**Kick-off: fusible plug-in unit for busway**

Plant electricians need to tap a fused branch circuit for one machine off a bus duct. We will build a three-phase, three-wire plug-in unit with a switch and fuses, 1,000 a year. Processes and suppliers are open.

**Electrical**
- 600 V, 60 Hz, 30 A continuous in 40 °C air; it switches a 20 hp motor.
- 200 kA available fault current, with class R fuses to UL 248-12 (127 x 20.6 mm). Other classes must not fit.
- At least 12 mm open gap per pole; 25 mm through air between phases at the load terminals.
- Load wires 14 to 8 AWG; conduit sizes 1/2, 1 and 1-1/2 inch.

**The duct (fixed)**
- Bars 6.35 mm thick at 50.8 mm pitch, edges 14.2 mm behind the duct's face. An earth bar lies midway between the centre and one outer bar, reached 53 mm further along.
- Two rails 215 mm apart, their fronts 12 mm behind the face, with fixing stations 158 mm apart along the duct. Some ducts are risers.

**Operation**
- A 150 mm lever, pulled by hookstick, is fitted at site with an M6 bolt and a 6 mm pin 11.5 mm from it. At most 90 degrees of turn and 50 N to switch; the unit must survive 130 N.
- The hand must not set the speed of making or breaking.

**Safety**
- Switched off, the fuses are dead, and no finger reaches live parts with the cover open.
- Switched on, the cover stays shut and the unit can't be plugged in. With the cover open, it can't be switched on.
- Earth connects first. The unit goes on one way round only.
- Padlocks with 7 mm shackles hold the switch off and the cover shut.

**Size and place**
- Without the lever: 270 mm across the duct, 350 mm along it, 230 mm out from its face. At most 9 kg, since one person lifts it overhead.
- Indoors, with dust and occasional drips.

## Design

## What the hand, the weight and the fault do

- **Hand:** 130 N on 150 mm gives 19.5 Nm at the hub. It must end in a solid stop, not in the contacts.
- **Weight:** 9 kg is 88 N, along the duct on a riser.
- **Fault:** the fuses limit 200 kA, but the contacts must stay shut while they do.
- **Heat:** I estimate 20 W, mostly from the fuses. The box has about 0.32 m² of surface, so 20 / (0.32 x 8 W/m²K) = 8 K rise outside.

## Dead fuses: where the switch goes

Fuses that are dead at off need the switch between duct and fuses. The line side stays live, so it gets its own insulating enclosure.

| Choice | Alternative | Why it loses |
|---|---|---|
| Fuse deck in front of the switch | Side by side | Base 169 + deck 170 = 339 mm across; limit 270 |
| | End to end along the duct | Base 201 + deck 160 = 361 mm; limit 350 |
| Crossbar parallel to the hub shaft | Crossbar across the duct | The drive must turn through 90 degrees; between parallel shafts the links swing in parallel planes |
| Butt contacts | Blades in sprung jaws | 10 mm of engagement, taken from the same 17 mm of opening travel, leaves 7; limit 12 |
| Spring toggle | Hub geared to the contacts | The hand sets the speed |

Measured from the rear wall, the switch floor stands at 38 mm, the deck's face at 102 and the cover's front at 165. The price of butt contacts is that a fault tries to blow them open.

## Contacts and arc

One moulded crossbar, 18 mm in diameter, turns three copper arms through 26 degrees. Each arm gives by 7.5 degrees against its own spring, which takes up wear and makes the contact force, estimated at 52 N. The open gap is 17 mm. Crowned silver pads lie crosswise, so they meet at any small misalignment. Five steel plates per pole split the arc, which vents through the deck behind the shut cover.

## A snap the hand can't slow

The hub turns 66 degrees. A 40 mm crank and a 68 mm link swing a lever, which carries two springs across the pivot of a toggle with links of 22 and 26 mm. The springs then throw the toggle. Peak torque is estimated at 5 Nm, or 33 N at the lever's eye.

At both ends the crank's arm meets a notched steel stop under the top panel, about 40 mm from the axis: 19.5 / 0.040 = 490 N goes into the panel, not the toggle. If a contact sticks, a shoulder in the lever drives a pin in the links and forces the toggle open. A weld stops the hub well short of off, where the padlock holes don't line up.

## Three things that must not happen

1. **Cover opened at on.** The drive link's long lip stands in front of a catch on the cover. A screwdriver releases the catch for tests.
2. **Switched on with the cover open.** The latch swings 6 degrees past its shut position, and its finger blocks the crank.
3. **Plugged in at on.** A bolt on the crank stands 37 mm out of the rear wall. It meets the duct's face with the unit 37 − 12 = 25 mm from home. The stab tips, 45 mm behind the wall, then reach 20 mm; the bars start at 26.

## Getting on to the duct

Pairs of bronze fingers spread over each bar. The earth pair is mounted 4 mm further back than the phase pairs, so it touches first. Four brackets bear on the rails, and screws draw raked hooks behind them. On a riser the two longer ones are to carry the weight in notches of the rails; their bending has yet to be worked out, and the notches confirmed by the buyer. An off-centre tongue on the rear plate keys the unit.

## Fuses and load wires

The clips and lugs sit on one thermoset deck at 50 mm pitch. A rib enters the groove in a class R cap and blocks plain caps. Clinch nuts in straps and lugs keep the deck's current joints metal to metal, because a moulding in the grip would relax. From lug to wall there is 38.5 mm for bending 8 AWG. The lugs' 8 mm bore takes thicker wire, but the gutter isn't meant for it.

## Making 1,000 a year

Laser and brake suit the sheet parts without dies of their own. The mouldings justify tools, as each does the work of several pieces.

| Pieces | Material | Process and what it asks |
|---|---|---|
| Box, top panel | Steel DC01, 1.5 mm | Laser, brake (the panels stay flat), powder; corner reliefs, bare earth points |
| Bottom panel, cover | Steel S235, 1.5 mm | Same |
| Duct brackets, carriers, rear plate | Steel DC01 | Laser, brake (the plate stays flat), zinc; clinch nuts in the brackets |
| Hub, crank, latch, catch, jaws, toggle frame and lever | Steel S355 | Laser, brake (the crank stays flat), zinc; drilled bores for pressed pins |
| Toggle links | Steel S235 | Laser, drilled bores |
| Base, deck, crossbar, stab block | BMC | Compression moulding; 1 degree draft on walls, no undercuts |
| Fingers, fuse clips | Phosphor bronze | Stamping, silver plate; bend radii of at least two thicknesses |
| Straps, arms | Copper ETP | Laser, silver plate |
| Pads | AgSnO2 | Pressed, sintered, brazed |
| Lugs, earth bar | Aluminium 6061-T6 | Sawn, drilled, tapped |
| Hub shaft / bush / pins | S355 / brass / free-cutting steel | Turning |
| Springs | Spring steel | Coiling |

Bought: fuses, hinge, screws, nuts, washers, dowels, clips, rivets, clinch nuts and studs.

## Order of assembly

1. Weld the bottom panel to the box; add brackets, jaws and earth parts.
2. Fit the fingers in the stab block and screw it in.
3. Build the crossbar, then the toggle on its end; put both in the base with straps and chutes.
4. Mount the switch, connect the line leads, add the deck, join the arms' flexible links to it and fit the fuses.
5. Build hub, latch and crank on the top panel; screw it on and join the links.
6. Hinge on the cover and connect its earth lead.

## Check against the brief

The model doesn't yet include the three changes that the table calls for before release: it still has the weaker pressure springs, the bolt that draws in before the contacts part and the latch that a hand can hold aside.

| Target | Verdict |
|---|---|
| 30 A in 40 °C air | To be tested; the flexible links have the highest current density, 30 / 6 = 5 A/mm² |
| 20 hp motor | To be tested |
| 200 kA | Missed: the fuse's estimated peak let-through equals what 52 N holds shut, which leaves no margin. Before release the arms need stiffer pressure springs, with a margin over that peak, or a fault could blow them open and injure the operator. Their force has to be worked out together with the toggle springs, since they may ask more of these and of the hand; then the unit is to be tested |
| Class R only | Met: the rib's 16 mm slot passes the 15.6 groove, not a plain 20.6 cap |
| Gap 12 mm | Met, 17 |
| 25 mm between phases | Met at the lugs, 50 − 18 = 32. Beside them the clips' flared lips come to about 23 with the fuses in, and barriers 30 mm high would hardly top them. So the barriers between the fuses stand 40 mm high, 11.6 above the lips: the way over them is 2 x √(11.5² + 11.6²) = 33, though the fuses are harder to grip |
| Wires, conduit | Conduit met, knockouts 22.2, 34.9 and 50. The wires fit the 8 mm bore, but 8 AWG has 38.5 to bend against 38.1 (NEC 312.6), so the tolerances have to be worked out |
| Duct sizes | Met as given: rails 215, stations 158, stabs 50.8, earth 53; a trial fit is due. At on the bolt goes 25 mm into the duct, about 14 from L2's bar: the buyer must confirm an opening for it, and that clearance must be checked against the duct's standard |
| Turn 90 degrees | Met, 66 |
| Lever's fixing | Met: M6 thread and 6 mm pin, 11.5 apart |
| 50 N to switch | To be tested with the stiffer pressure springs; estimate 33 with the present ones |
| Survive 130 N | To be tested; the padlocked ear is estimated to yield at 25 Nm, against 19.5 |
| Speed not set by hand | To be tested; it relies on greased pivots |
| Dead fuses at off | Met: the 17 mm gap lies between duct and fuses |
| No finger on live parts | To be tested with a probe |
| Cover, plug-in and switch-on interlocks | Met by geometry with the hub at off or on; to be tested on each unit. Missed for plugging in while a hand holds the hub partway back from on: the bolt then stands out less, and the stabs can touch the bars before the switch opens. Before release the bolt must be made to stay out until the contacts part, or an arc could burn whoever plugs the unit in. A drive has to be worked out that keeps it more than 45 − 26 + 12 = 31 mm out until then, yet less than 12 at off. Missed too if a hand holds the latch aside with the cover open: the crank is then free, and the fuses can go live. The latch must stay in reach to open the cover, so before release the crank needs a block of its own that no hand can move while the cover is open |
| Earth first | Met, by 4 mm |
| One way round | To be tested on the duct |
| 7 mm shackles | Met, holes 9 and 8 |
| 270 across | Met: cover 244, clamp screws backed right out 263 |
| 350 along | Met, 316 over the hub's ear |
| 230 out | Met, 206 over the latch |
| 9 kg | Met, 7.8 |
| Drips and dust | To be tested; foam seals the cover's edge except at the corners and for 64 mm at the latch, where the slot is open to spray |
| 1,000 a year | Met by the processes above: 1,000 / 250 days = 4 units, or 16 mouldings, a day |

Two more weak spots are mine. The toggle springs' hooks are highly stressed, at an estimated 1,380 MPa, and have little left for stiffer pressure springs, so their life needs a test with those fitted. Forcing a welded contact open puts an estimated 1,400 N into the moulded crossbar, which needs one too.

design.py (build123d, millimetres) builds the pieces and their assembly, and ends with product, the parts list, where each made piece names the folder of its shop programs. Its other words: bodies: what moves as one, the first standing still; joins: how the copies of a body hold; joints: a tree, each at 0 in the pose drawn; after: joints that move first; holds_by: the pair that keeps a setting, or hand, or load; stops: copies that meet at the end of a range; loops: pins that close a linkage; followers: pushed along until they touch; springs: their two ends; order: each copy with the way it comes from, and how far; show: about six seconds of the product at work; stands: false if it is held, hung or bolted down; mounted: what a wall, door or bench holds; comes_out: pulls right out; along: threaded on before the wire is fixed; part_of: the larger machine; yearly: how many are made in a year; spec: the ratings, loads, sizes and flows of such a product; tools: tool points with their payload; harnesses: wires and cables with their ends, holds and runs, cut to length. Part 1 of 2:

FILE: design.py
"""Fusible busway plug-in unit, 30 A, 600 V, three poles. 

The cover faces +x. The duct runs along z behind the box; the fuses lie along y."""
from math import acos, cos, degrees, radians, tan

from build123d import *


# Enclosure
WIDTH, HEIGHT, DEPTH, SILL = 244, 289, 165, 2  # the cover's lower edge lies at SILL, the hinge below it
SKIN, RIM, FLANGE = 1.5, 15, 18  # sheet, the cover's rim, the box's flanges
SIDE, FRONT, BOTTOM, TOP = 119, 159.5, 7.5, 285  # outer faces and edges of the box
FOAM = 6  # squeezed by a third
ROOF = TOP + SKIN
THIN, THICK = 2, 2.5  # sheet of the mechanism and of the clamps; every inner bend radius is one thickness unless named
KNOCKOUT_Z, KNOCKOUT_SLIT, KNOCKOUT_START = 53, 0.2, 1.1
KNOCKOUT_TIES = (3.5, 1.2)  # width of each of the three ties of a ring, and of a slug
KNOCKOUTS = [(39.5, 50, 34.9), (101, 34.9, 22.2)]  # x, ring, slug: for conduit of 1-1/2 or 1 inch, and of 1 or 1/2 inch
SIDE_SCREWS = [(x, y) for x in (36, 125) for y in (-109.5, 109.5)]
REAR_SCREWS = [(9.5, y) for y in (-62, 62)]
PLATE_SCREWS = [(23, y) for y in (-76, 0, 76)]
EARTH_BAR, EARTH_BAR_PITCH = (141, 231), 50  # x, z of its middle on the knockout wall, and its two screws
EARTH_BAR_L, EARTH_BAR_W, EARTH_BAR_T, EARTH_BORE, WIRE_BORE = 64, 20, 10, -4, 8
CLEAR_M4, CLEAR_M5, CLINCH_M4, CLINCH_M5, CLINCH_M6 = 4.5, 5.5, 5.4, 6.4, 8.7
PRESS, RUN, WASHER_M4, WASHER_M5 = 0.03, 0.1, 0.8, 1  # interference and play of dowels; conical washers are drawn flat, as tightened
PILOT = 3.8  # for thread-cutting screws 4.8 in thermoset
HINGE, HINGE_L, KNUCKLE_L = Vector(146.7, 0, SILL + 1), 200, 25
LEAF_SCREWS = [(-16, y) for y in (-90, -54, -18, 18, 54, 90)]
FLOOR_STUD, COVER_STUD = (145, 60), (-30, 35)  # of the cover's earth lead; the nameplate hides the second
NAMEPLATE = Vector(-48.5, 37.5)
NAME_RIVETS = [Vector(y, z) for y in (-47.5, 47.5) for z in (-17, 17)]

# Duct clamps: two pairs along the duct
DUCT_Z, CLAMP_PITCH, CLAMP_Y, CLAMP_H = 181, 158, 107.5, 34
DUCT_FACE, DUCT_RAIL, JAW_REACH = 12, 24, 37.5  # behind the box: the duct's housing between the brackets, and its rails
HOOK_L, HOOK_RAKE, JAW_TRAVEL, CLAMP_BOLT_L = 9, 15, 10, 20
CLAMP_BOLT = (-14, -4)  # x, z on the bracket's leg
FOOT_SCREWS = [(15, z) for z in (-10, 3)]  # y, z on the bracket's foot

# Stabs, for bars 6.35 thick whose edges lie 14.2 behind the duct's face
STAB_Y = (-50.8, 0, 50.8)
FINGER_T, FINGER_W, FINGER_ROOT, FINGER_GAP, FINGER_L, FOOT_HOLE = 1.5, 16, 10, 2.6, 52.5, 7
NOSE_L, NOSE_W, BRIDGE_W, CELL_L, BLOCK_SCREWS = 149, 28, 14, 40, [(-25.4, 22), (25.4, -22)]
WALL = 4  # of the mouldings
STAB_X = SKIN + WALL
EARTH_STAB = Vector(STAB_Y[-1] / 2, 234)  # y, z: the duct's earth bar runs midway between L1 and L2, 19 from each
EARTH_SCREWS = [(EARTH_STAB.X, EARTH_STAB.Y + z) for z in (-FOOT_HOLE, FOOT_HOLE)]

# Switch. Parts on the crossbar are drawn with x along the arm and y toward the cover.
POLE_Z, POLE_PITCH = 140, 50
POLES = (-POLE_PITCH, 0, POLE_PITCH)
WALLS = [POLE_PITCH * k for k in (-1.5, -0.5, 0.5, 1.5)]
FLOOR, CELL_H, BASE_Y = 38, 60, 84  # x of the base's floor, height of its walls, half its width
POST_Y, LEG_Y, LEG_Z = (-50, 42), (-38, 74), (-75, 110)
DECK_SCREWS = [(y, z) for y in POST_Y for z in (WALLS[0], WALLS[-1])]
BASE_SCREWS = [(y, z) for y in LEG_Y for z in LEG_Z]
BAR_Y, BAR_D, BEARING_D, THROW, WIPE = 64, 18, 18.3, 26, 7.5  # the crossbar turns by THROW, the arms give by WIPE
BAR_SEAT, BAR_NUT, CARRIER_T, CARRIER_GAP, ARM_T = 6, -3, 1.5, 13, 4
WEB = BAR_SEAT + CARRIER_T
ARM_PIVOT, ARM_NOSE, ARM_TAIL, LUG_PIVOT = Vector(14, 14), Vector(49, 4), Vector(-22, 5), Vector(24, 5)
SPRING_ROOM, PRESSURE_WIRE = 15, 1.7
PAD_L, PAD_T, STRAP_T, STRAP_W = 10, 2, 3, 13
NOSE_ON = ARM_PIVOT.rotate(Axis.Z, -THROW) + (ARM_NOSE - ARM_PIVOT).rotate(Axis.Z, WIPE - THROW)
BAR_H = STRAP_T + 2 * PAD_T - NOSE_ON.Y
BAR, PAD_Y = Vector(FLOOR + BAR_H, BAR_Y), BAR_Y - NOSE_ON.X
BAFFLE_Y, STRAP_Y, LINE_Y = -19, -27, -39  # the wall behind the chutes; the line strap's fixing and terminal screws
CHUTE_Y, CHUTE_W, ARC_T, TAB_L, STAKE_L, FOOT_L, SLOT_PLAY = 3, 22, 1.5, 8, 9.6, 20, 0.3
ARC_LEVELS = [11 + 5.5 * k for k in range(5)]

# Fuse deck
DECK = FLOOR + CELL_H + WALL
FUSE_L, FUSE_D, GROOVE_Y, GROOVE_W, GROOVE_D = 127, 20.6, 60.1, 3.2, 15.6  # UL 248-12 class R, 600 V, 30 A, with the groove in one cap
FIXING_Y, CLIP_Y, LINK_Y = 38, 52.5, 76
CLIP_T, CLIP_W, CLIP_H, CLIP_GRIP = 0.8, 11, 16.8, 0.45
LUG_W, LUG_H, LUG_SCREW, LUG_BORE_Z, LUG_THREAD = 18, 29.5, -20, 17, 8.5

# Toggle and handle drive. Angles count from +x, seen from above. Pins, slots and bearings are greased.
TOGGLE_Z, FRAME_GAP, LEVER_GAP = 248, 14.4, 19
PIN_D, PIN_HOLE, DOWEL_D, SPRING_PIN_D, GAP = 4, 4.2, 5, 6, 0.2
UPPER_L, LOWER_L, UPPER_T, LOWER_T, KICK_R, PAST_CENTRE = 22, 26, 4, 5, 11.5, 2
UPPER_Z = (LOWER_T + UPPER_T) / 2 + 0.3
LEVER_BACK, LEVER_L, LEVER_SWING, LEVER_EAR = 32, 70, 22, Vector(56, -17)
SPRING_Z, FRAME_SCREWS = 19.5, (8, 58)
TOGGLE_WIRE, TOGGLE_HOOK, RETURN_WIRE, RETURN_HOOK = 2.5, 2, 0.8, 1.3  # each spring's wire, and the radius of the grooves for its hooks
CRANK_R, CRANK_T, CRANK_W, LINK_L = 40, 4, 12, 68
BOLT_R, BOLT_W, BOLT_PAST, BOLT_SLOT = 42, 8, 4, Vector(SKIN / 2, -26)  # at on, the bolt's pin is BOLT_PAST degrees past dead centre
LINK_Z = TOGGLE_Z + LEVER_GAP / 2 + THIN + GAP
CRANK_Z = LINK_Z + THIN + GAP
GRIPS = {"Arm pin": 16.5, "Short pin": 4.5, "Crank pin": 6.4}

# Hub, latch and cover catch
HUB, HUB_ANGLE, HUB_T, HUB_LIFT = Vector(101.5, -37.5), -12.5, 3, 3
HUB_Z, DRIVE_PIN, LOCK_HOLE = ROOF + HUB_LIFT, (11.5, 0), (-10, 20)
LOCK_EAR, LOCK_D, LOCK_T, LOCK_RIVETS, RIVET_HOLE = (LOCK_HOLE[0], -29.2), 9, 4, [(0, -12), (0, -23.5)], 4.3
SHAFT_D, SHAFT_FLATS, SPIGOT_D, BUSH_D, BUSH_FLATS = 16, 10.5, 10, 24, 27
STOP_X = 30  # from the shaft to the crank's stop
LATCH, LATCH_OPEN, LATCH_OVER, SLOT_W = Vector(134, 13), 10, 6, 28
LATCH_STOP, STUD_PITCH = Vector(-24, 0), 29
HOOK_AT = {"Stop stud": 6.5, "Spring stud": 3.5}
CATCH, CATCH_STOP, CATCH_TURN, CATCH_T = Vector(26, 254), Vector(-20.5, 14), 18, 3  # on the cover
SPINDLE_D, SPINDLE_FLATS, SPINDLE_SLOT = 8, 6.2, (1.5, 1)
CATCH_STUD = CATCH_STOP + Vector(STUD_PITCH, 0).rotate(Axis.Z, -57)
LOW = (Align.CENTER, Align.CENTER, Align.MIN)
HIGH = (Align.CENTER, Align.CENTER, Align.MAX)


def ray(start, length, angle):
    return Vector(start) + Vector(length, 0).rotate(Axis.Z, angle)


def heading(a, b):
    return Vector(1, 0).get_signed_angle(b - a, Vector(0, 0, 1)) % 360


def elbow(a, first, b, second):
    """The angle at a between the line to b and the first of two links that join a and b."""
    span = (b - a).length
    return degrees(acos((first**2 + span**2 - second**2) / (2 * first * span)))


# The linkage at off and on
ARM_AXIS, WRIST = [BAR + p.rotate(Axis.Z, -90) for p in (ARM_PIVOT, LUG_PIVOT)]
ANCHOR = BAR + LUG_PIVOT.rotate(Axis.Z, -90 - THROW) + Vector(UPPER_L + LOWER_L, 0)
KNEE_OFF, KNEE_ON = heading(ANCHOR, WRIST) + elbow(ANCHOR, UPPER_L, WRIST, LOWER_L), 180 - PAST_CENTRE
KNEE, KICK = ray(ANCHOR, UPPER_L, KNEE_OFF), ray(ANCHOR, KICK_R, KNEE_OFF)
FULCRUM = ray(ANCHOR, LEVER_BACK, (KNEE_OFF + KNEE_ON) / 2)
LEVER_OFF = heading(FULCRUM, ANCHOR) - LEVER_SWING
LEVER_TIP = ray(FULCRUM, LEVER_L, LEVER_OFF)
EAR, EAR_ON = [FULCRUM + LEVER_EAR.rotate(Axis.Z, LEVER_OFF + turn) for turn in (0, 2 * LEVER_SWING)]
CRANK_OFF, CRANK_ON = [heading(HUB, ear) - elbow(HUB, CRANK_R, ear, LINK_L) for ear in (EAR, EAR_ON)]
HANDLE_ON = CRANK_ON - CRANK_OFF
TOOTH_ANGLE = heading(HUB, BOLT_SLOT) + BOLT_PAST - HANDLE_ON
CRANK_PIN, BOLT_PIN = ray(HUB, CRANK_R, CRANK_OFF), ray(HUB, BOLT_R, TOOTH_ANGLE)


# Sketch shapes
def outline(*corners):
    """A face from corners (x, y) or (x, y, radius)."""
    with BuildSketch() as face:
        with BuildLine():
            FilletPolyline([c[:2] for c in corners], radius=[c[2] if c[2:] else 0 for c in corners], close=True)
        make_face()
    return face.sketch


def bent(t, *corners):
    """The section of bent sheet, along its middle line: corners (x, y) or (x, y, inner radius)."""
    with BuildSketch() as face:
        with BuildLine():
            FilletPolyline([c[:2] for c in corners], radius=[(c[2] if c[2:] else t) + t / 2 for c in corners[1:-1]])
        trace(line_width=t)
    return face.sketch


def channel(t, gap, start, end, r=None):
    """A U that opens from its web's outer face at start toward end, with gap between its legs."""
    web, leg = start + (t if end > start else -t) / 2, (gap + t) / 2
    return bent(t, (end, -leg), (web, -leg, r or t), (web, leg, r or t), (end, leg))


def stop_slot(radius, start, end, pin=PIN_D):
    """A curved slot whose ends a pin meets at both angles."""
    play = degrees(GAP / radius)
    with BuildSketch() as face:
        with BuildLine(mode=Mode.PRIVATE) as path:
            CenterArc((0, 0), radius, start + play, end - start - 2 * play)
        SlotArc(path.edges()[0], pin + 2 * GAP)
    return face.sketch


def holes(d, *places):
    with Locations(*places):
        Circle(d / 2, mode=Mode.SUBTRACT)


def double_d(d, flats):
    with BuildSketch() as face:
        Circle(d / 2)
        Rectangle(d, flats, mode=Mode.INTERSECT)
    return face.sketch


def pockets(d, depth, *places):
    """Blind holes in a moulding, with draft."""
    with Locations(*places):
        Cone(d / 2 - depth / 100, d / 2, depth, align=HIGH, mode=Mode.SUBTRACT)


def finger_slots(*places):
    """The two slots through which a stab's fingers go out."""
    with Locations(*places), GridLocations((CELL_L + BRIDGE_W) / 2, 0, 2, 1):
        Rectangle((CELL_L - BRIDGE_W) / 2, FINGER_W + 0.6)


def turned(profile):
    """A round piece from its corners (radius, z)."""
    with BuildPart() as piece:
        with BuildSketch(Plane.XZ):
            Polygon(*profile)
        revolve(axis=Axis.Z)
    return piece.part


def ring(outside, bore, length):
    return turned([(bore / 2, 0), (outside / 2, 0), (outside / 2, length), (bore / 2, length)])


def hooked_spring(outside, wire, groove, pitch):
    """An extension spring round the grooves of two pins, pitch apart; its length is taken between the middles of the hooks' wire."""
    length, eye = pitch + 2 * groove + wire, (outside - wire) / 2
    with BuildPart() as spring:
        with BuildSketch(Plane.XZ):
            with Locations((0, eye), (0, length - eye)):
                Circle(outside / 2)
                Circle(outside / 2 - wire, mode=Mode.SUBTRACT)
            Rectangle(outside + 1, length, align=LOW[1:], mode=Mode.INTERSECT)
        extrude(amount=wire / 2, both=True)
        add(Pos(Z=1.7 * eye) * ring(outside, outside - 2 * wire, length - 3.4 * eye))
    return spring.part


def flat(length, width, t, r):
    with BuildPart() as piece:
        with BuildSketch():
            RectangleRounded(length, width, r)
        extrude(amount=t)
    return piece.part


# Enclosure
def make_box():
    mid, half, corner, mitre = (TOP + BOTTOM) / 2, (TOP - BOTTOM) / 2, 2 * SKIN, FLANGE - 2 * SKIN
    with BuildPart() as box:
        with BuildSketch(Plane.XY.offset(mid)):
            add(channel(SKIN, 2 * (SIDE - SKIN), 0, FRONT))
        extrude(amount=half - corner, both=True)
        # Mitred flanges for the top and bottom panels
        with BuildSketch(Plane.YZ.offset(corner + 0.5)):
            with Locations((0, mid)):
                add([channel(SKIN, 2 * (half - SKIN), s * SIDE, s * (SIDE - FLANGE)) for s in (-1, 1)])
        extrude(amount=FRONT - corner - 0.5)
        with BuildSketch(Plane.XZ):
            with Locations((0, mid)):
                add(channel(SKIN, 2 * (half - SKIN), 0, FLANGE))
        extrude(amount=SIDE - corner - 0.5, both=True)
        with BuildSketch(Plane.XY.offset(BOTTOM), Plane.XY.offset(TOP - SKIN)):
            x, y = corner, SIDE - corner
            Polygon((x, y - 0.5), (x + mitre, y - 0.5 - mitre), (x + 0.5 + mitre, y - mitre), (x + 0.5, y))
            mirror(about=Plane.XZ)
        extrude(amount=SKIN, mode=Mode.SUBTRACT)
        with Locations(*[(x, y, TOP) for x, y in SIDE_SCREWS + REAR_SCREWS]):
            Hole(CLINCH_M5 / 2, SKIN)
        # Rear wall
        with BuildSketch(Plane.YZ):
            with Locations((0, DUCT_Z)):
                Rectangle(NOSE_L + 1, NOSE_W + 1)
            with Locations((BOLT_SLOT.Y, LINK_Z + THIN / 2)):
                Rectangle(BOLT_W + 1.2, 2.5)
            finger_slots(EARTH_STAB)
            with Locations(*EARTH_SCREWS):
                Circle(CLINCH_M5 / 2)
            with Locations(*[(y, DUCT_Z + z) for y, z in BLOCK_SCREWS], *[(y, POLE_Z + z) for y, z in BASE_SCREWS],
                           *[(p.position.Y, p.position.Z) for p in FOOT_PLACES]):
                Circle(CLEAR_M5 / 2)
        extrude(amount=SKIN, mode=Mode.SUBTRACT)
        # Knockouts: ring and slug hang on ties between fine cuts that the powder fills, and are not pressed in
        wall_face = Plane.XZ.offset(SIDE)
        with BuildSketch(wall_face):
            for x, *sizes in KNOCKOUTS:
                for d, tie, turn in zip(sizes, KNOCKOUT_TIES, (90, 30)):
                    with Locations((x, KNOCKOUT_Z)):
                        Circle(d / 2)
                        Circle(d / 2 - KNOCKOUT_SLIT, mode=Mode.SUBTRACT)
                        with PolarLocations((d - KNOCKOUT_SLIT) / 2, 3, turn):
                            Rectangle(2, tie + KNOCKOUT_START / 2, align=(Align.CENTER, Align.MAX), mode=Mode.SUBTRACT)
                            Circle(KNOCKOUT_START / 2)  # where the cut starts
        extrude(amount=-SKIN, mode=Mode.SUBTRACT)
        with Locations(wall_face), Locations(EARTH_BAR), GridLocations(0, EARTH_BAR_PITCH, 1, 2):
            Hole(CLEAR_M5 / 2, SKIN)
    return box.part


def panel():
    return outline((0, -SIDE, 3), (FRONT, -SIDE), (FRONT, SIDE), (0, SIDE, 3))


def make_bottom_panel():
    with BuildPart() as bottom:
        with BuildSketch():
            add(panel())
            holes(CLINCH_M4, *HINGE_SCREWS)
            holes(5, FLOOR_STUD)
        extrude(amount=SKIN)
    return bottom.part


def make_top_panel():
    with BuildPart() as top:
        with BuildSketch():
            add(panel())
            holes(CLEAR_M5, *SIDE_SCREWS, *REAR_SCREWS)
            holes(CLINCH_M5, *PLATE_SCREWS)
            holes(BUSH_D + GAP, HUB)
            holes(PIN_HOLE, LATCH)
            holes(RIVET_HOLE, *[(p.position.X, p.position.Y) for p in LOCK_RIVET_PLACES])
        extrude(amount=SKIN)
    return top.part


def make_cover():
    """Drawn from the front: x across, y up, the outer face at z = 0."""
    corner = 2 * SKIN
    with BuildPart() as cover:
        with BuildSketch(Plane.ZX.offset(HEIGHT / 2)):
            add(channel(SKIN, WIDTH - corner, 0, -RIM))
        extrude(amount=HEIGHT / 2 - corner, both=True)
        with BuildSketch(Plane.ZY):
            with Locations((0, HEIGHT / 2)):
                add(channel(SKIN, HEIGHT - corner, 0, -RIM))
        extrude(amount=WIDTH / 2 - corner, both=True)
        # The rims overlap at the corners, and the bend reliefs stay open
        with Locations((0, HEIGHT / 2, -RIM)):
            with GridLocations(WIDTH - SKIN, 0, 2, 1):
                Box(SKIN, HEIGHT, RIM - corner, align=LOW)
            with GridLocations(0, HEIGHT - SKIN, 1, 2):
                Box(WIDTH - corner - 0.6, SKIN, RIM - corner, align=LOW)
        with BuildSketch():
            with Locations((0, HEIGHT)):
                Rectangle(SLOT_W, 22)  # latch slot
            with Locations((45.5, 0)):
                Rectangle(3, 2 * corner)  # drain
            for d, places in ((SPINDLE_D + GAP, [CATCH]), (4, [(80, 268), (80, 237.5)]), (3, [CATCH + CATCH_STOP]),
                              (5, [COVER_STUD]), (2.6, [NAMEPLATE + p for p in NAME_RIVETS])):
                with Locations(*places):
                    Circle(d / 2)
        extrude(amount=-corner, mode=Mode.SUBTRACT)
    return cover.part


def make_gasket():
    """A drip strip: the latch slot, the knockouts and the corners stay open to spray."""
    with BuildPart() as gasket:
        with BuildSketch():
            RectangleRounded(2 * SIDE + 1, HEIGHT - 4 * SKIN, 1)
            RectangleRounded(2 * SIDE - 16, HEIGHT - 4 * SKIN - 16, 3, mode=Mode.SUBTRACT)
            with Locations((12, HEIGHT / 2)):
                Rectangle(64, 30, mode=Mode.SUBTRACT)  # room for latch and catch
        extrude(amount=FOAM)
    return gasket.part


def make_nameplate():
    with BuildPart() as plate:
        with BuildSketch():
            RectangleRounded(106, 45, 2)
            holes(2.6, *NAME_RIVETS)
        extrude(amount=0.5)
    return plate.part


def make_hazard_label():
    return flat(78, 49, 0.2, 3)


def make_position_label():
    return flat(26, 114, 0.2, 2)


def make_rear_plate():
    # Its off-centre tongue keeps the unit from going on the wrong way round
    with BuildPart() as plate:
        with BuildSketch():
            add(outline((0, -88, 1), (30, -88, 1), (30, 88, 1), (0, 88, 1), (0, 73, 1), (-12, 73, 1), (-12, -44, 1), (0, -44, 1)))
            holes(CLEAR_M5, *PLATE_SCREWS)
            holes(10.5, *REAR_SCREWS)
        extrude(amount=THIN)
    return plate.part


# Duct clamps
def make_clamp_bracket(reach=DUCT_RAIL):
    """Foot on the rear wall, leg with a nut for the jaw, and a gusset whose edge bears on the duct's rail."""
    top, corner, foot_w = CLAMP_H / 2, 2 * THICK, 26
    with BuildPart() as bracket:
        with BuildSketch(Plane.XY.offset(-top)):
            add(bent(THICK, (-DUCT_RAIL, THICK / 2), (-THICK / 2, THICK / 2), (-THICK / 2, foot_w)))
        extrude(amount=CLAMP_H - corner - 1)
        with BuildSketch(Plane.XZ.offset(-foot_w)):
            add(bent(THICK, (-THICK / 2, 0), (-THICK / 2, top - THICK / 2), (-corner - 1, top - THICK / 2)))
        extrude(amount=foot_w - corner - 1)
        with BuildSketch(Plane.XY.offset(top)):
            add(outline((-corner - 1, 0), (-corner - 1, foot_w), (14 - reach, foot_w, 2), (-reach, 10, 2), (-reach, 0, 1)))
        extrude(amount=-THICK)
        with Locations(Plane.XZ), Locations(CLAMP_BOLT):
            Hole(CLINCH_M6 / 2, THICK)
        with Locations(Plane.YZ), Locations(*FOOT_SCREWS):
            Hole(CLINCH_M5 / 2, THICK)
    return bracket.part


def make_guide_bracket():
    # Its longer gusset guides the stabs and bears the weight on a riser, in a notch of the duct's rail
    return make_clamp_bracket(JAW_REACH - 0.5)


def make_jaw():
    hook_x, hook_w, relief = 3 - JAW_REACH, 8, 2
    with BuildPart() as jaw:
        with BuildSketch(Plane.XZ):
            with Locations((-JAW_REACH / 2 - GAP, 0)):
                RectangleRounded(JAW_REACH - 2 * GAP, CLAMP_H, 1)
            with Locations((hook_x, 0)):
                Rectangle(4 * THICK + 2, hook_w + 2 * relief, mode=Mode.SUBTRACT)
            with Locations((-19, 11.5)):
                SlotOverall(25, THICK, mode=Mode.SUBTRACT)
            holes(6.6, CLAMP_BOLT)
        extrude(amount=THICK)
        with BuildSketch():  # the raked hook wedges behind the duct's rail
            root = Vector(hook_x + THICK / 2, -THICK / 2)
            tip = ray(root, (HOOK_L - root.Y) / cos(radians(HOOK_RAKE)), 90 + HOOK_RAKE)
            add(bent(THICK, (hook_x + 8, root.Y), (root.X, root.Y), (tip.X, tip.Y)))
        extrude(amount=hook_w / 2, both=True)
    return jaw.part


# Stabs
def make_stab_finger():
    """Two, foot on foot, grip one bar; two screws keep them in line. The foot's underside is z = 0."""
    t, throat = FINGER_T, (FINGER_GAP + FINGER_T) / 2
    with BuildPart() as finger:
        with BuildSketch(Plane.XZ):
            add(bent(t, (0, t / 2), (FINGER_ROOT + 1.8, t / 2, 2 * t), (throat - 0.2, 8 - FINGER_L, 2 * t), (throat + 3.5, 2 - FINGER_L)))
        extrude(amount=FINGER_W / 2, both=True)
        with BuildSketch():
            RectangleRounded(11.5, 2 * FOOT_HOLE + 12, 2)
        extrude(amount=t)
        with GridLocations(0, 2 * FOOT_HOLE, 1, 2):
            Hole(CLEAR_M5 / 2, t)
    return finger.part


def make_stab_block():
    """Flange inside the rear wall at z = 0, with a nose that enters the duct's outlet and ends short of the bars."""
    nose, stabs, cell_w = DUCT_FACE + 14.5, [(y, 0) for y in STAB_Y], 19
    nuts = [(y, -FOOT_HOLE, WALL) for y in STAB_Y]
    with BuildPart() as block:
        with BuildSketch(Plane.XY.offset(WALL)):
            RectangleRounded(164, 58, 6)
        extrude(amount=-WALL, taper=1)
        with BuildSketch():
            RectangleRounded(NOSE_L, NOSE_W, 3)
        extrude(amount=-nose, taper=1)
        with BuildSketch():
            with Locations(*stabs):
                RectangleRounded(CELL_L, cell_w, 1)
        extrude(amount=-nose, taper=-1, mode=Mode.SUBTRACT)
        with BuildSketch():  # a bridge in each cell carries the fingers' feet
            with Locations(*stabs):
                Rectangle(BRIDGE_W, cell_w + 2)
        extrude(amount=-9.5, taper=1)
        with BuildSketch():
            finger_slots(*stabs)
        extrude(amount=WALL, taper=1, mode=Mode.SUBTRACT)
        with BuildSketch(Plane.XY.offset(WALL)):  # barriers between the phases, screw bosses
            with GridLocations(STAB_Y[-1], 0, 2, 1):
                RectangleRounded(3.5, 50, 1)
        with BuildSketch(Plane.XY.offset(WALL)):
            with Locations(*BLOCK_SCREWS):
                Circle(6)
        extrude(amount=13, taper=1)
        with BuildSketch(Plane.XY.offset(WALL)):  # each terminal's nut is caught under the feet, and bears on them
            with Locations(*[nut[:2] for nut in nuts]):
                RegularPolygon(4.15, 6, major_radius=False)
        extrude(amount=-4.9, taper=1, mode=Mode.SUBTRACT)
        pockets(6, 9, *nuts)
        pockets(PILOT + 0.1, 11, *[(y, FOOT_HOLE, WALL) for y in STAB_Y])
        with Locations(*BLOCK_SCREWS):
            Hole(PILOT / 2)
    return block.part


def make_earth_bar():
    """It lies on a bare spot of the wall, and takes the load's earth wire, 14 to 2 AWG."""
    with BuildPart() as bar:
        Box(EARTH_BAR_L, EARTH_BAR_W, EARTH_BAR_T, align=LOW)
        with GridLocations(EARTH_BAR_PITCH, 0, 2, 1):
            Hole(CLEAR_M5 / 2)
        with Locations((0, EARTH_BORE)):
            Hole(WIRE_BORE / 2)
        with Locations(Plane.ZX.offset(EARTH_BAR_W / 2)), Locations((EARTH_BAR_T / 2, 0)):
            Hole(3, EARTH_BAR_W / 2 - EARTH_BORE)
    return bar.part


# Switch
def make_base():
    """Drawn from the front: the floor's face is z = 0, the middle pole y = 0."""
    r, under, skirt, toggle = BEARING_D / 2, Plane.XY.offset(-WALL), FLOOR - WALL - STAB_X - 0.5, TOGGLE_Z - POLE_Z
    with BuildPart() as base:
        with BuildSketch():
            with Locations((0, LEG_Z[0] - 7.5)):
                RectangleRounded(2 * BASE_Y + 1, LEG_Z[1] - LEG_Z[0] + 16, 5, align=LOW[1:])
        extrude(amount=-WALL, taper=1)
        with BuildSketch(under):  # a skirt shuts in the stabs and line leads, which stay live at off
            RectangleRounded(2 * BASE_Y - 1, 2 * WALLS[-1] + 6, 5)
        extrude(amount=-skirt, taper=1)
        with BuildSketch(under):
            RectangleRounded(2 * BASE_Y - 8, 2 * WALLS[-1] - 1, 2)
        extrude(amount=-skirt, taper=-1, mode=Mode.SUBTRACT)
        with BuildSketch():  # walls between the poles, with posts for the deck
            with Locations(*[(1.5, z) for z in WALLS]):
                RectangleRounded(2 * BASE_Y - 6, 4.6, 1.5)
        with BuildSketch():
            with Locations(*DECK_SCREWS):
                Circle(6.5)
        extrude(amount=CELL_H, taper=1)
        with BuildSketch(Plane.XZ):  # bearings of the crossbar
            with Locations((BAR_Y, BAR_H)):
                Circle(r)
                Polygon((-r, 0), (r, 0), (r + 0.8, 45), (-r - 0.8, 45))
        extrude(amount=WALLS[-1] + 10, both=True, mode=Mode.SUBTRACT)
        with BuildSketch():  # ribs keep the line straps from turning
            with Locations(*[(CHUTE_Y - 8, z) for z in POLES]), GridLocations(0, STRAP_W + 3.3, 1, 2):
                RectangleRounded(12, 3, 1)
        extrude(amount=2, taper=1)
        with BuildSketch(under):  # legs
            with Locations(*BASE_SCREWS):
                Circle(6.5)
        extrude(amount=SKIN + WALL - FLOOR, taper=1)
        with BuildSketch(under):  # ribs under the toggle, bosses under the line straps
            with Locations((sum(LEG_Y) / 2, toggle)), GridLocations(0, 16, 1, 2):
                RectangleRounded(LEG_Y[1] - LEG_Y[0] + 6, 3.6, 1)
            with Locations(*[((STRAP_Y + LINE_Y) / 2, z) for z in POLES]):
                SlotCenterToCenter(STRAP_Y - LINE_Y, 15)
        extrude(amount=-9.5, taper=1)
        with BuildSketch():  # slots for the chutes' feet and the line leads
            with Locations(*[(CHUTE_Y, z) for z in POLES]), GridLocations(0, CHUTE_W + ARC_T, 1, 2):
                Rectangle(FOOT_L + SLOT_PLAY, ARC_T + SLOT_PLAY)
            with Locations(*[(LINE_Y - 27, z) for z in POLES]):
                RectangleRounded(25, 18, 4)
        extrude(amount=-WALL, taper=-1, mode=Mode.SUBTRACT)
        with Locations(*[(y, toggle) for y in FRAME_SCREWS]):
            Hole(CLEAR_M4 / 2)
        pockets(10, 6, *[(LINE_Y, z) for z in POLES])
        pockets(PILOT + 0.1, 11, *[(STRAP_Y, z) for z in POLES])
        pockets(PILOT + 0.14, 16, *[(y, z, CELL_H) for y, z in DECK_SCREWS], *[Location((y, z, SKIN - FLOOR), (180, 0, 0)) for y, z in BASE_SCREWS])
    return base.part


def strap(start, end, fixing, *terminals):
    """A copper strap. Its terminals have clinch nuts, so that no moulding lies in their grip."""
    with BuildPart() as piece:
        with BuildSketch():
            with Locations(((start + end) / 2, 0)):
                RectangleRounded(end - start, STRAP_W, 2)
            holes(CLEAR_M5, (fixing, 0))
            holes(CLINCH_M5, *[(x, 0) for x in terminals])
        extrude(amount=STRAP_T)
    return piece.part


def make_line_strap():
    return strap(LINE_Y - 7.5, PAD_Y + 5, STRAP_Y, LINE_Y)


def make_contact_pad():
    """Crowned along its length. Fixed and moving pad lie crosswise, so that they meet at any angle."""
    with BuildPart() as pad:
        with BuildSketch(Plane.XZ):
            with BuildLine():
                edge = Polyline((-PAD_L / 2, PAD_T - 0.4), (-PAD_L / 2, 0), (PAD_L / 2, 0), (PAD_L / 2, PAD_T - 0.4))
                ThreePointArc(edge @ 0, (0, PAD_T), edge @ 1)
            make_face()
        extrude(amount=ARM_T / 2, both=True)
    return pad.part


def make_crossbar(drilled=True):
    """It lies along y, with the carriers' seats toward +z. Two lugs, between the toggle frame's sides, take the wrist pin."""
    seats, toggle, r = [(0, z) for z in POLES], TOGGLE_Z - POLE_Z, BAR_D / 2
    start, end, seat_w, reach = WALLS[0] - 7, toggle + FRAME_GAP / 2 + THIN + 1, CARRIER_GAP + 2 * CARRIER_T + GAP, LUG_PIVOT.X + 7.5
    with BuildPart() as bar:
        with BuildSketch():  # lugs
            with Locations((-reach / 2, toggle)), GridLocations(0, 2 * UPPER_Z, 1, 2):
                Rectangle(reach + 2, UPPER_T + GAP)
        extrude(amount=13, both=True, taper=1)
        with BuildSketch(Plane.XZ):
            add(outline((0, -8), (0, 8), (1 - reach, 12.5, 6), (-reach, 0), (3 - reach, -2.5, 3)))
        extrude(amount=-end, mode=Mode.INTERSECT)
        with BuildSketch():  # shaft, with a collar inside each outer wall
            Polygon((0, start - 0.2), (r, start), (r, end), (0, end + 0.2))
            for s in (-1, 1):
                face = WALLS[-1] - 2.3
                Polygon((0, s * face), (r + 2, s * (face - 0.2)), (r + 2, s * (face - 3.8)), (0, s * (face - 4)))
        revolve(axis=Axis.Y)
        with BuildSketch():
            with Locations(*seats):
                RectangleRounded(BAR_D + 3, seat_w + 6, 1.5)
        extrude(amount=r + 0.5, both=True, taper=1)
        with BuildSketch(Plane.XY.offset(BAR_SEAT)):
            with Locations(*seats):
                Rectangle(BAR_D + 6, seat_w)
        extrude(amount=r, taper=-1, mode=Mode.SUBTRACT)
        with BuildSketch(Plane.XY.offset(BAR_NUT)):
            with Locations(*seats):
                RegularPolygon(3.6, 6, major_radius=False)
        extrude(amount=-r, taper=-1, mode=Mode.SUBTRACT)
        with Locations(*seats):
            Cone(CLEAR_M4 / 2, CLEAR_M4 / 2 + 0.15, r, align=LOW, mode=Mode.SUBTRACT)
            Cone(CLEAR_M4 / 2 + 0.15, CLEAR_M4 / 2, r, align=HIGH, mode=Mode.SUBTRACT)
        if drilled:
            with Locations(Plane.XZ.offset(-toggle)), Locations((-LUG_PIVOT.X, LUG_PIVOT.Y)):
                Cylinder((DOWEL_D + RUN) / 2, FRAME_GAP, mode=Mode.SUBTRACT)
    return bar.part


def make_carrier():
    """A channel that is screwed on the crossbar, with the arm's pin through its sides."""
    with BuildPart() as carrier:
        with BuildSketch(Plane.YZ.offset(-8)):
            add(channel(CARRIER_T, CARRIER_GAP, BAR_SEAT, 10, 1))
        extrude(amount=33)
        with BuildSketch(Plane.XY.offset(CARRIER_GAP / 2), Plane.XY.offset(-CARRIER_GAP / 2 - CARRIER_T)):
            add(outline((-8, WEB + 1), (25, WEB + 1), (25, 12, 1), (19, 19, 3), (9, 19, 3), (2, 14, 3), (-8, 14, 1.5)))
            holes(PIN_HOLE, ARM_PIVOT)
        extrude(amount=CARRIER_T)
        with Locations(Plane.ZX):
            Hole(CLEAR_M4 / 2)
    return carrier.part


def make_contact_arm():
    """The spring pushes up the tail until the heel lies on the carrier. The pad is brazed on the nose, the flexible link welded to the tail."""
    seat, tail = WEB + SPRING_ROOM, ARM_TAIL.X
    nose = [tuple(ray(ARM_NOSE, s * (PAD_L / 2 + 0.5), THROW - WIPE))[:2] for s in (-1, 1)]
    with BuildPart() as arm:
        with BuildSketch():
            add(outline((tail, 1, 1), (tail + 7, 1, 1), (tail + 7, seat, 2), (-3, seat), (-3, seat - 3, 1), (3, seat - 3, 1), (3, seat),
                        (7, seat, 1), (8.5, 9, 3), (19, 9, 1), (20.5, WEB, 0.5), (24, WEB, 0.5), (26, 9.5, 2), (41, 9.5, 3), *nose,
                        (50, 18.5, 5), (27, 18.5, 10), (10, seat + 7, 10), (tail, seat + 7, 8)))
            holes(PIN_HOLE, ARM_PIVOT)
        extrude(amount=ARM_T / 2, both=True)
    return arm.part


def make_spacer():
    return ring(8, PIN_HOLE, (CARRIER_GAP - ARM_T) / 2 - GAP)


def make_pressure_spring():  # coils are drawn as tubes of their fitted length
    return ring(10.8, 10.8 - 2 * PRESSURE_WIRE, SPRING_ROOM)


def make_arc_plate(staked=True):
    """Its tabs pass through the cheeks and are spread behind them."""
    w, tab, cheek = CHUTE_W / 2, TAB_L / 2, CHUTE_W / 2 + ARC_T
    head = [(STAKE_L / 2, cheek + 1), (STAKE_L / 2, cheek), (tab, cheek)] if staked else [(tab, cheek + STAKE_L / TAB_L)]
    half = [(-13, w, 1), (-tab, w), *[(-x, y) for x, y in head[::-1]], *head, (tab, w), (15, w, 1), (15, 7.5, 1), (3, 7, 2)]
    with BuildPart() as plate:
        with BuildSketch():
            add(outline(*half, (-5, 0, 1.5), *[(c[0], -c[1], *c[2:]) for c in half[::-1]]))
        extrude(amount=ARC_T / 2, both=True)
    return plate.part


def make_chute_cheek():
    foot, top = FOOT_L / 2, CELL_H - SLOT_PLAY
    with BuildPart() as cheek:
        with BuildSketch():
            add(outline((-16, 0), (-foot, 0), (-foot, -3.5, 1), (foot, -3.5, 1), (foot, 0), (16, 0), (16, top, 2), (-16, top, 2)))
            with Locations(*[(0, h) for h in ARC_LEVELS]):
                Rectangle(TAB_L + SLOT_PLAY, ARC_T + SLOT_PLAY, mode=Mode.SUBTRACT)
        extrude(amount=ARC_T / 2, both=True)
    return cheek.part


# Fuse deck
def make_deck():
    """It carries the fuses, shuts in the live side of the switch and caps the crossbar's bearings. Its face is z = 0."""
    under, width, drop = Plane.XY.offset(-WALL), 2 * WALLS[-1], CELL_H - SLOT_PLAY
    nuts, fixings = [(y, z) for y in (-CLIP_Y, CLIP_Y, LINK_Y) for z in POLES], [(FIXING_Y, z) for z in POLES]
    with BuildPart() as deck:
        with BuildSketch():
            RectangleRounded(2 * BASE_Y + 2, width + 10, 3)
        extrude(amount=-WALL, taper=1)
        # Two ribs across the link side: the low one squares the clips, the high one enters the groove of a class R cap and keeps other fuses out
        for y, high, slot in ((CLIP_Y - CLIP_W / 2 - 1.5, 11, STRAP_W + SLOT_PLAY), (GROOVE_Y, 22, GROOVE_D + 0.4)):
            with BuildSketch():
                with Locations((y, 0)):
                    Rectangle(2.8, width - 12)
                with Locations(*[(y, z) for z in POLES]):
                    Rectangle(4, slot, mode=Mode.SUBTRACT)
            extrude(amount=high, taper=1)
        with BuildSketch():  # barriers between the fuses, and toward the toggle
            with Locations(*[(0, z) for z in (*WALLS[1:3], WALLS[-1] - 7)]):
                RectangleRounded(2 * BASE_Y - 4, 3.6, 1.5)
        extrude(amount=40, taper=1)
        with BuildSketch():  # ribs keep the lugs from turning
            with Locations(*[(-CLIP_Y - 10, z) for z in POLES]), GridLocations(0, LUG_W + 3.3, 1, 2):
                RectangleRounded(28, 3, 1)
        extrude(amount=2.5, taper=1)
        with BuildSketch(under):
            with Locations(*nuts):
                Circle(7.5)
        extrude(amount=-3.5, taper=1)
        with BuildSketch(under):
            with Locations(*fixings):
                Circle(5.5)
        extrude(amount=-9.5, taper=1)
        with BuildSketch(under):  # each line terminal has a cell of its own, between a skirt and a baffle that keeps the arc gas from it
            with Locations((2 - BASE_Y, 0)):
                RectangleRounded(4, width + 4, 1.5)
            with Locations(*[(BAFFLE_Y, z) for z in POLES]):
                RectangleRounded(4, POLE_PITCH - 3.1, 1.5)
        extrude(amount=-drop, taper=1)
        with BuildSketch(Plane.XY.offset(STRAP_T + SLOT_PLAY - CELL_H - WALL)):
            with Locations(*[(BAFFLE_Y, z) for z in POLES]):
                Rectangle(6, STRAP_W + 2 * SLOT_PLAY)
        extrude(amount=-STRAP_T - 1, taper=-1, mode=Mode.SUBTRACT)
        with BuildSketch():  # the chutes vent on the load side
            with Locations(*[(BAFFLE_Y + 5, z) for z in POLES]):
                SlotOverall(30, 4, rotation=90)
        extrude(amount=-WALL, taper=-1, mode=Mode.SUBTRACT)
        with BuildSketch(under):  # tongues close the bearings
            with Locations(*[(BAR_Y, z) for z in WALLS]):
                Rectangle(BAR_D + 1, 3.6)
        extrude(amount=BAR_H + 6 - CELL_H, taper=1)
        with Locations(Location((BAR_Y, 0, BAR_H - CELL_H - WALL), (90, 0, 0))):
            Cylinder(BEARING_D / 2, 4 * POLE_PITCH, mode=Mode.SUBTRACT)
        pockets(10, 5, *nuts)
        pockets(PILOT + 0.1, 11, *fixings)
        with Locations(*DECK_SCREWS, *[(LUG_SCREW - CLIP_Y, z) for z in POLES]):
            Hole(CLEAR_M5 / 2)
    return deck.part


def make_fuse_strap():
    return strap(FIXING_Y - 6.5, LINK_Y + 7.5, FIXING_Y, CLIP_Y, LINK_Y)


def make_fuse_clip():
    """Sprung seat for a fuse's cap, with flared lips and a tab that stops the fuse's end. It is drawn free, CLIP_GRIP a side into the cap."""
    t, r, seat = CLIP_T, 2 * CLIP_T, FUSE_D / 2
    belly = ray((-CLIP_GRIP, CLIP_H), (seat + t / 2) / cos(radians(16.5)), 1.5)  # the seat wraps from 15 degrees under the middle to 18 over it
    foot, throat = ray(belly, (belly.Y - t / 2) / cos(radians(15)), 255), ray(belly, 4.4, 108)
    half = [(p.X, p.Y, radius) for p, radius in ((foot, r), (belly, seat), (throat, r), (ray(throat, 5, 50), r))]
    with BuildPart() as clip:
        with BuildSketch(Plane.YZ):
            add(bent(t, *[(-x, y, radius) for x, y, radius in half[::-1]], *half))
        extrude(amount=CLIP_W / 2, both=True)
        with BuildSketch(Plane.XZ):
            stop = FUSE_L / 2 - CLIP_Y + 0.7 + t / 2
            add(bent(t, (4, t / 2), (stop, t / 2, 3 * t), (stop, 12)))
        extrude(amount=3, both=True)
        Hole(CLEAR_M5 / 2, t)
    return clip.part


def lug_section():
    rib, body = CLIP_W / 2 + GAP, LUG_SCREW + 6.5
    return [(rib + 2.5, 0), (rib + 2.5, 6), (rib, 6), (rib, STRAP_T), (body, STRAP_T), (body, LUG_H), (body - 13, LUG_H), (body - 13, 0)]


def make_lug():
    """Mechanical lug for 14 to 2 AWG; the gutter has bending room for 8 AWG, ample for 30 A. A rib squares the clip; a screw from below fixes it."""
    with BuildPart() as lug:
        with BuildSketch(Plane.XZ):
            Polygon(*lug_section())
        extrude(amount=LUG_W / 2, both=True)
        with Locations(Plane.ZY.offset(6.5 - LUG_SCREW)), Locations((LUG_BORE_Z, 0)):
            Hole(WIRE_BORE / 2, 14)
        with Locations((LUG_SCREW, 0, LUG_H)):
            Hole(3, LUG_H - LUG_BORE_Z)
        with Locations(Location((LUG_SCREW, 0, 0), (180, 0, 0))):
            Hole(2.5, LUG_THREAD)
            Hole(2.1, LUG_THREAD + 1.5)
        Hole(CLINCH_M5 / 2)
    return lug.part


# Toggle
def make_toggle_frame():
    """Drawn about the upper links' pivot. The knee pin stops at the ends of the long slot; the jaws bear the crossbar's end."""
    foot, bar = FLOOR - ANCHOR.X, BAR - ANCHOR
    with BuildPart() as frame:
        with BuildSketch(Plane.XZ):
            add(channel(THIN, FRAME_GAP, foot, 12))
        extrude(amount=50, both=True)
        with BuildSketch():
            add(outline((foot, -40), (foot + 12, -40, 5), (-13, -26, 10), (9, -7, 6), (9, 9, 6), (-14, 12, 8), (-24, 30, 3), (foot, 30)))
            with Locations((bar.X, bar.Y + 10)):
                SlotCenterToCenter(20, BEARING_D, rotation=90, mode=Mode.SUBTRACT)
            holes(DOWEL_D - PRESS, (0, 0))
            holes(PIN_HOLE, FULCRUM - ANCHOR)
            add(stop_slot(UPPER_L, KNEE_ON, KNEE_OFF, SPRING_PIN_D), mode=Mode.SUBTRACT)
            add(stop_slot(KICK_R, KNEE_ON - 3, KNEE_OFF + 3, DOWEL_D + GAP), mode=Mode.SUBTRACT)
        extrude(amount=10, both=True, mode=Mode.INTERSECT)
        with Locations(Plane.YZ.offset(foot + THIN)), Locations(*[(y - ANCHOR.Y, 0) for y in FRAME_SCREWS]):
            Hole(CLINCH_M4 / 2, THIN)
    return frame.part


def make_toggle_lever():
    """The knee swings in its window, whose shoulder drives the kick pin. That forces stuck contacts open; a weld stops the hub 20 degrees short of off."""
    back, kick = LEVER_L + 9, heading(FULCRUM, KICK) - LEVER_OFF + 1
    shoulder = [tuple(Vector(r, DOWEL_D / 2).rotate(Axis.Z, kick))[:2] for r in (18.5, 26)]
    with BuildPart() as lever:
        with BuildSketch(Plane.XZ):
            add(channel(THIN, LEVER_GAP, back, -10))
        extrude(amount=30, both=True)
        with BuildSketch():
            add(outline((-7, 0, 20), (-3, -22, 8), (60, -22.5, 4), (back - 14, -12, 6), (back - 7, -8, 1), (back + 1, -8), (back + 1, 8),
                        (back - 7, 8, 3), (20, 22, 15), (-3, 22, 8)))
            add(outline((6.5, 0, 5), (2, -16, 3), (20.5, -16, 3), (26, -7, 5), (*shoulder[1], 1), (*shoulder[0], 0.5), (13, 16, 6), (2, 16, 3)), mode=Mode.SUBTRACT)
            holes(PIN_HOLE, (0, 0), LEVER_EAR)
            holes(SPRING_PIN_D - PRESS, (LEVER_L, 0))
        extrude(amount=15, both=True, mode=Mode.INTERSECT)
    return lever.part


UPPER_HOLES = {0: DOWEL_D + RUN, KICK_R: DOWEL_D - PRESS, UPPER_L: SPRING_PIN_D - PRESS}
LOWER_HOLES = {0: SPRING_PIN_D + RUN, LOWER_L: DOWEL_D + RUN}


def toggle_link(t, reamed):
    with BuildPart() as link:
        with BuildSketch():
            with Locations((max(reamed) / 2, 0)):
                SlotCenterToCenter(max(reamed), 12)
            for x, d in reamed.items():
                holes(d, (x, 0))
        extrude(amount=t / 2, both=True)
    return link.part


def make_upper_link():
    return toggle_link(UPPER_T, UPPER_HOLES)


def make_lower_link():
    return toggle_link(LOWER_T, LOWER_HOLES)


def pin_profile(grip):
    """Head on z = 0, and the groove of a 3.2 E-clip beyond the grip."""
    r, end = PIN_D / 2, -grip - 1.9
    return [(0, 1.5), (3.2, 1.5), (3.5, 1.2), (3.5, 0), (r, 0), (r, -grip), (1.6, -grip), (1.6, -grip - 0.65), (r, -grip - 0.65),
            (r, end + 0.3), (r - 0.3, end), (0, end)]


def make_pin(name):
    return turned(pin_profile(GRIPS[name]))


def spring_pin_profile():
    """It is pressed in; at each end is a groove for a spring's hook."""
    r, end = SPRING_PIN_D / 2, SPRING_Z + 3.5
    half = [(r, SPRING_Z - 1.5), (TOGGLE_HOOK, SPRING_Z - 1.5), (TOGGLE_HOOK, SPRING_Z + 1.5), (r, SPRING_Z + 1.5), (r, end - 0.5), (r - 0.5, end), (0, end)]
    return half[::-1] + [(x, -z) for x, z in half]


def make_spring_pin():
    return turned(spring_pin_profile())


def make_toggle_spring():
    return hooked_spring(14, TOGGLE_WIRE, TOGGLE_HOOK, (LEVER_TIP - KNEE).length)


# Handle drive
def make_hub():
    # At site an operating lever goes over the drive pin, against the ear, and is bolted to the shaft
    with BuildPart() as hub:
        with BuildSketch(Plane.YZ):
            add(bent(HUB_T, (19.5, HUB_T / 2), (-21.5, HUB_T / 2, 2.5), (-21.5, 30)))
        extrude(amount=20, both=True)
        with BuildSketch(Plane.XZ):
            add(outline((-17, 0), (19, 0), (19, 26, 3), (-17, 26, 3)))
            holes(LOCK_D, (LOCK_HOLE[0], LOCK_HOLE[1] - HUB_LIFT))
        extrude(amount=30, both=True, mode=Mode.INTERSECT)
        Hole(SPIGOT_D / 2)
        with Locations(DRIVE_PIN):
            Hole((6 - PRESS) / 2)
    return hub.part


def make_lock_bracket():
    """A padlock through it and the hub's ear holds the switch off. It is riveted through the top panel to the handle stop."""
    with BuildPart() as bracket:
        with BuildSketch(Plane.YZ):
            add(bent(LOCK_T, (-30, LOCK_T / 2), (-LOCK_T / 2, LOCK_T / 2), (-LOCK_T / 2, 30)))
        extrude(amount=11, both=True)
        with BuildSketch(Plane.XZ):
            add(outline((-10, 0), (10, 0), (10, 28.5, 3), (-10, 28.5, 3)))
            holes(LOCK_D, (0, LOCK_HOLE[1]))
        extrude(amount=31, both=True, mode=Mode.INTERSECT)
        with Locations(*LOCK_RIVETS):
            Hole(RIVET_HOLE / 2)
    return bracket.part


def shaft_profile():
    r, groove = SHAFT_D / 2 - 0.04, CRANK_Z - 0.1 - HUB_Z
    return [(0, HUB_T), (SPIGOT_D / 2 - 0.03, HUB_T), (SPIGOT_D / 2 - 0.03, 0), (r, 0), (r, groove), (4, groove), (4, groove - 1.1), (5, groove - 1.1),
            (5, groove - 2.8), (4.5, groove - 3.3), (0, groove - 3.3)]


def make_hub_shaft():
    with BuildPart() as shaft:
        add(turned(shaft_profile()))
        with Locations((0, 0, CRANK_Z + CRANK_T - HUB_Z)), GridLocations(0, SHAFT_FLATS + 4, 1, 2):
            Box(SHAFT_D, 4, 10, align=HIGH, mode=Mode.SUBTRACT)
        with Locations((0, 0, HUB_T)):
            Hole(3, 10)
            Hole(2.5, 15)
    return shaft.part


def bush_profile():
    r, bore, top, end = BUSH_D / 2, SHAFT_D / 2, HUB_LIFT - GAP, CRANK_Z + CRANK_T + GAP - ROOF
    return [(bore, top), (r + 2, top), (r + 2.5, top - 0.5), (r + 2.5, 0), (r, 0), (r, -0.6), (r - 1.1, -0.6), (r - 1.1, -3), (r, -3), (r, end + 1), (r - 1, end), (bore, end)]


def make_bush():
    """A spanner holds its flats while the nut is tightened, with thread locker."""
    with BuildPart() as bush:
        add(turned(bush_profile()))
        with GridLocations(0, BUSH_FLATS + 4, 1, 2):
            Box(BUSH_D, 4, HUB_LIFT, align=LOW, mode=Mode.SUBTRACT)
    return bush.part


def make_handle_stop():
    """It stiffens the top panel under the bush and the lock bracket. The crank's arm swings in its notch, which keeps the hand's force from the toggle."""
    swing, half = radians(HANDLE_ON / 2), 33
    with BuildPart() as stop:
        with BuildSketch(Plane.XZ):
            add(bent(HUB_T, (0, -HUB_T / 2), (STOP_X - HUB_T / 2, -HUB_T / 2), (STOP_X - HUB_T / 2, CRANK_Z + GAP - TOP)))
        extrude(amount=half, both=True)
        with BuildSketch():
            add(outline((-42, -57, 3), (0, -57, 3), (STOP_X - 12, -half), (STOP_X - 12, half), (-20, half, 3), (-42, -20, 5)))
        extrude(amount=-HUB_T)
        with Locations((STOP_X, 0, CRANK_Z + CRANK_T + 2.5 - TOP)):
            Box(4 * HUB_T, 2 * STOP_X * tan(swing) + CRANK_W / cos(swing), 10, align=HIGH, mode=Mode.SUBTRACT)
        Hole(BUSH_D / 2 + 0.3)
        with Locations(*[STOP_PLACE.inverse() * p for p in LOCK_RIVET_PLACES]):
            Hole(RIVET_HOLE / 2)
    return stop.part


def make_crank():
    """One arm drives the toggle and meets the stop; the tooth drives the duct bolt, and is barred by the latch while the cover is open."""
    with BuildPart() as crank:
        with BuildSketch():
            Circle(15)
            SlotCenterPoint((CRANK_PIN - HUB) / 2, CRANK_PIN - HUB, CRANK_W)
            with Locations(Rot(Z=TOOTH_ANGLE)):
                RectangleRounded(BOLT_R + 6.5, CRANK_W, 0.5, align=(Align.MIN, Align.CENTER))
            add(double_d(SHAFT_D + 0.1, SHAFT_FLATS + 0.1), mode=Mode.SUBTRACT)
            holes(PIN_HOLE, CRANK_PIN - HUB, BOLT_PIN - HUB)
        extrude(amount=CRANK_T)
    return crank.part


def make_drive_link():
    """Its long lip runs into the cover catch as the hub leaves off, and stays in it all the way to on."""
    with BuildPart() as link:
        with BuildSketch():
            with Locations((LINK_L / 2, 0)):
                SlotCenterToCenter(LINK_L, 10)
            holes(PIN_HOLE, (0, 0), (LINK_L, 0))
        extrude(amount=THIN)
        with BuildSketch(Plane.YZ.offset(5)):
            add(bent(THIN, (0, THIN / 2), (-16, THIN / 2), (-16, -8)))
        extrude(amount=44.5)
    return link.part


def make_duct_bolt():
    """At on it stands out and aside, between the lanes of L2 and L3, and can't be pushed back: its notch hooks the duct's face, or its tip meets it."""
    half, notch, tip = BOLT_W / 2, 76, 98
    with BuildPart() as bolt:
        with BuildSketch():
            add(outline((0, -half), (notch - 10, -half), (notch - 5, -1, 1), (notch, -1, 0.5), (notch + 1.5, -half, 0.5),
                        (tip - 8, -half), (tip, -2, 1), (tip, 2, 1), (tip - 8, half), (0, half)))
            Circle(6)
            holes(PIN_HOLE, (0, 0))
        extrude(amount=THIN)
    return bolt.part


# Cover latch and catch
def make_latch():
    """The shut cover holds it a little aside; when the cover is open, its finger swings in front of the crank."""
    edge, barb = SLOT_W / 2 - LATCH.Y, DEPTH + 0.3 - LATCH.X
    with BuildPart() as latch:
        with BuildSketch():
            add(outline((barb, edge), (barb, edge + 4), (barb + 3, edge + 4, 1), (59.5, -8, 3), (59.5, -14.5, 3), (barb, -20.5, 10), (12, -20.5, 10),
                        (-2, -9, 10), (-34, -9, 5), (-45, -3, 5), (-90, -3), (-90, 8, 5), (-58, 35, 8), (-18, 35, 5), (-16, 9, 4),
                        (8, 8, 8), (18, edge, 5)))
            holes(PIN_HOLE, (0, 0))
            holes(8, (41.5, -6))  # padlock
            add(stop_slot(LATCH_STOP.length, 180 - LATCH_OVER, 180 + LATCH_OPEN), mode=Mode.SUBTRACT)
        extrude(amount=-THICK)
        with BuildSketch(Plane.YZ.offset(-90)):
            add(bent(THICK, (0, -THICK / 2), (-8, -THICK / 2), (-8, CRANK_Z + GAP - TOP + GAP)))
        extrude(amount=30)
    return latch.part


def make_catch():
    """It lies behind the cover, between two stops on a stud. Its hook passes under the drive link's lip; with the cover ajar, the long barb is in the lip's way."""
    play, hook = degrees(PIN_D / 2 / CATCH_STOP.length), -28
    shut, free = heading(Vector(), CATCH_STOP) + play, heading(Vector(), CATCH_STOP) - CATCH_TURN - play
    fork = [tuple(ray((0, 0), r, a))[:2] for r, a in ((27.5, free - 9), (27.5, free), (21, free), (21, shut), (27.5, shut), (27.5, shut + 10))]
    with BuildPart() as catch:
        with BuildSketch():
            add(outline((-20, -4.7), (-20, -14), (6, -16, 6), (15, -4, 6), (12, 10, 6), *fork, (-16, 2, 2), (-16, -4.7, 1)))
            add(double_d(SPINDLE_D + 0.1, SPINDLE_FLATS + 0.1), mode=Mode.SUBTRACT)
        extrude(amount=-CATCH_T)
        with BuildSketch(Plane.XZ.offset(4.7)):
            add(bent(CATCH_T, (-20, -CATCH_T / 2), (hook + CATCH_T / 2, -CATCH_T / 2), (hook + CATCH_T / 2, -10)))
        extrude(amount=9.3)
        with BuildSketch(Plane.ZY.offset(-hook - CATCH_T)):
            add(outline((-10, -4.7), (-19.5, -4.7), (-19.5, 1.5), (-33, 1.5, 2), (-41, -5, 1), (-41, -8, 1), (-22, -14, 5), (-10, -14)))
        extrude(amount=CATCH_T)
    return catch.part


def spindle_profile():
    r, tail, groove = SPINDLE_D / 2, SPINDLE_FLATS / 2 - 0.1, -SKIN - CATCH_T - 2 * GAP
    return [(0, 1.5), (4.75, 1.5), (5.25, 1), (5.25, 0), (r, 0), (r, groove), (2.5, groove), (2.5, groove - 0.8), (tail, groove - 0.8),
            (tail, -10.7), (tail - 0.3, -11), (0, -11)]

def make_spindle():
    """A screwdriver in its slot turns the catch free."""
    with BuildPart() as spindle:
        add(turned(spindle_profile()))
        with Locations((0, 0, -SKIN - GAP)), GridLocations(0, SPINDLE_FLATS + 4, 1, 2):
            Box(SPINDLE_D, 4, 10, align=HIGH, mode=Mode.SUBTRACT)
        with Locations((0, 0, 1.5)):
            Box(SPINDLE_SLOT[0], 12, SPINDLE_SLOT[1], align=HIGH, mode=Mode.SUBTRACT)
    return spindle.part


def stud_profile(name):
    """Welded on end; its groove keeps a spring's hook."""
    r, hook = PIN_D / 2, HOOK_AT[name]
    return [(0, hook + 2.5), (r - 0.3, hook + 2.5), (r, hook + 2.2), (r, hook + 0.8), (RETURN_HOOK, hook + 0.8), (RETURN_HOOK, hook - 0.8), (r, hook - 0.8), (r, 0), (0, 0)]


def make_stud(name):
    return turned(stud_profile(name))


def make_return_spring():
    return hooked_spring(6, RETURN_WIRE, RETURN_HOOK, STUD_PITCH)
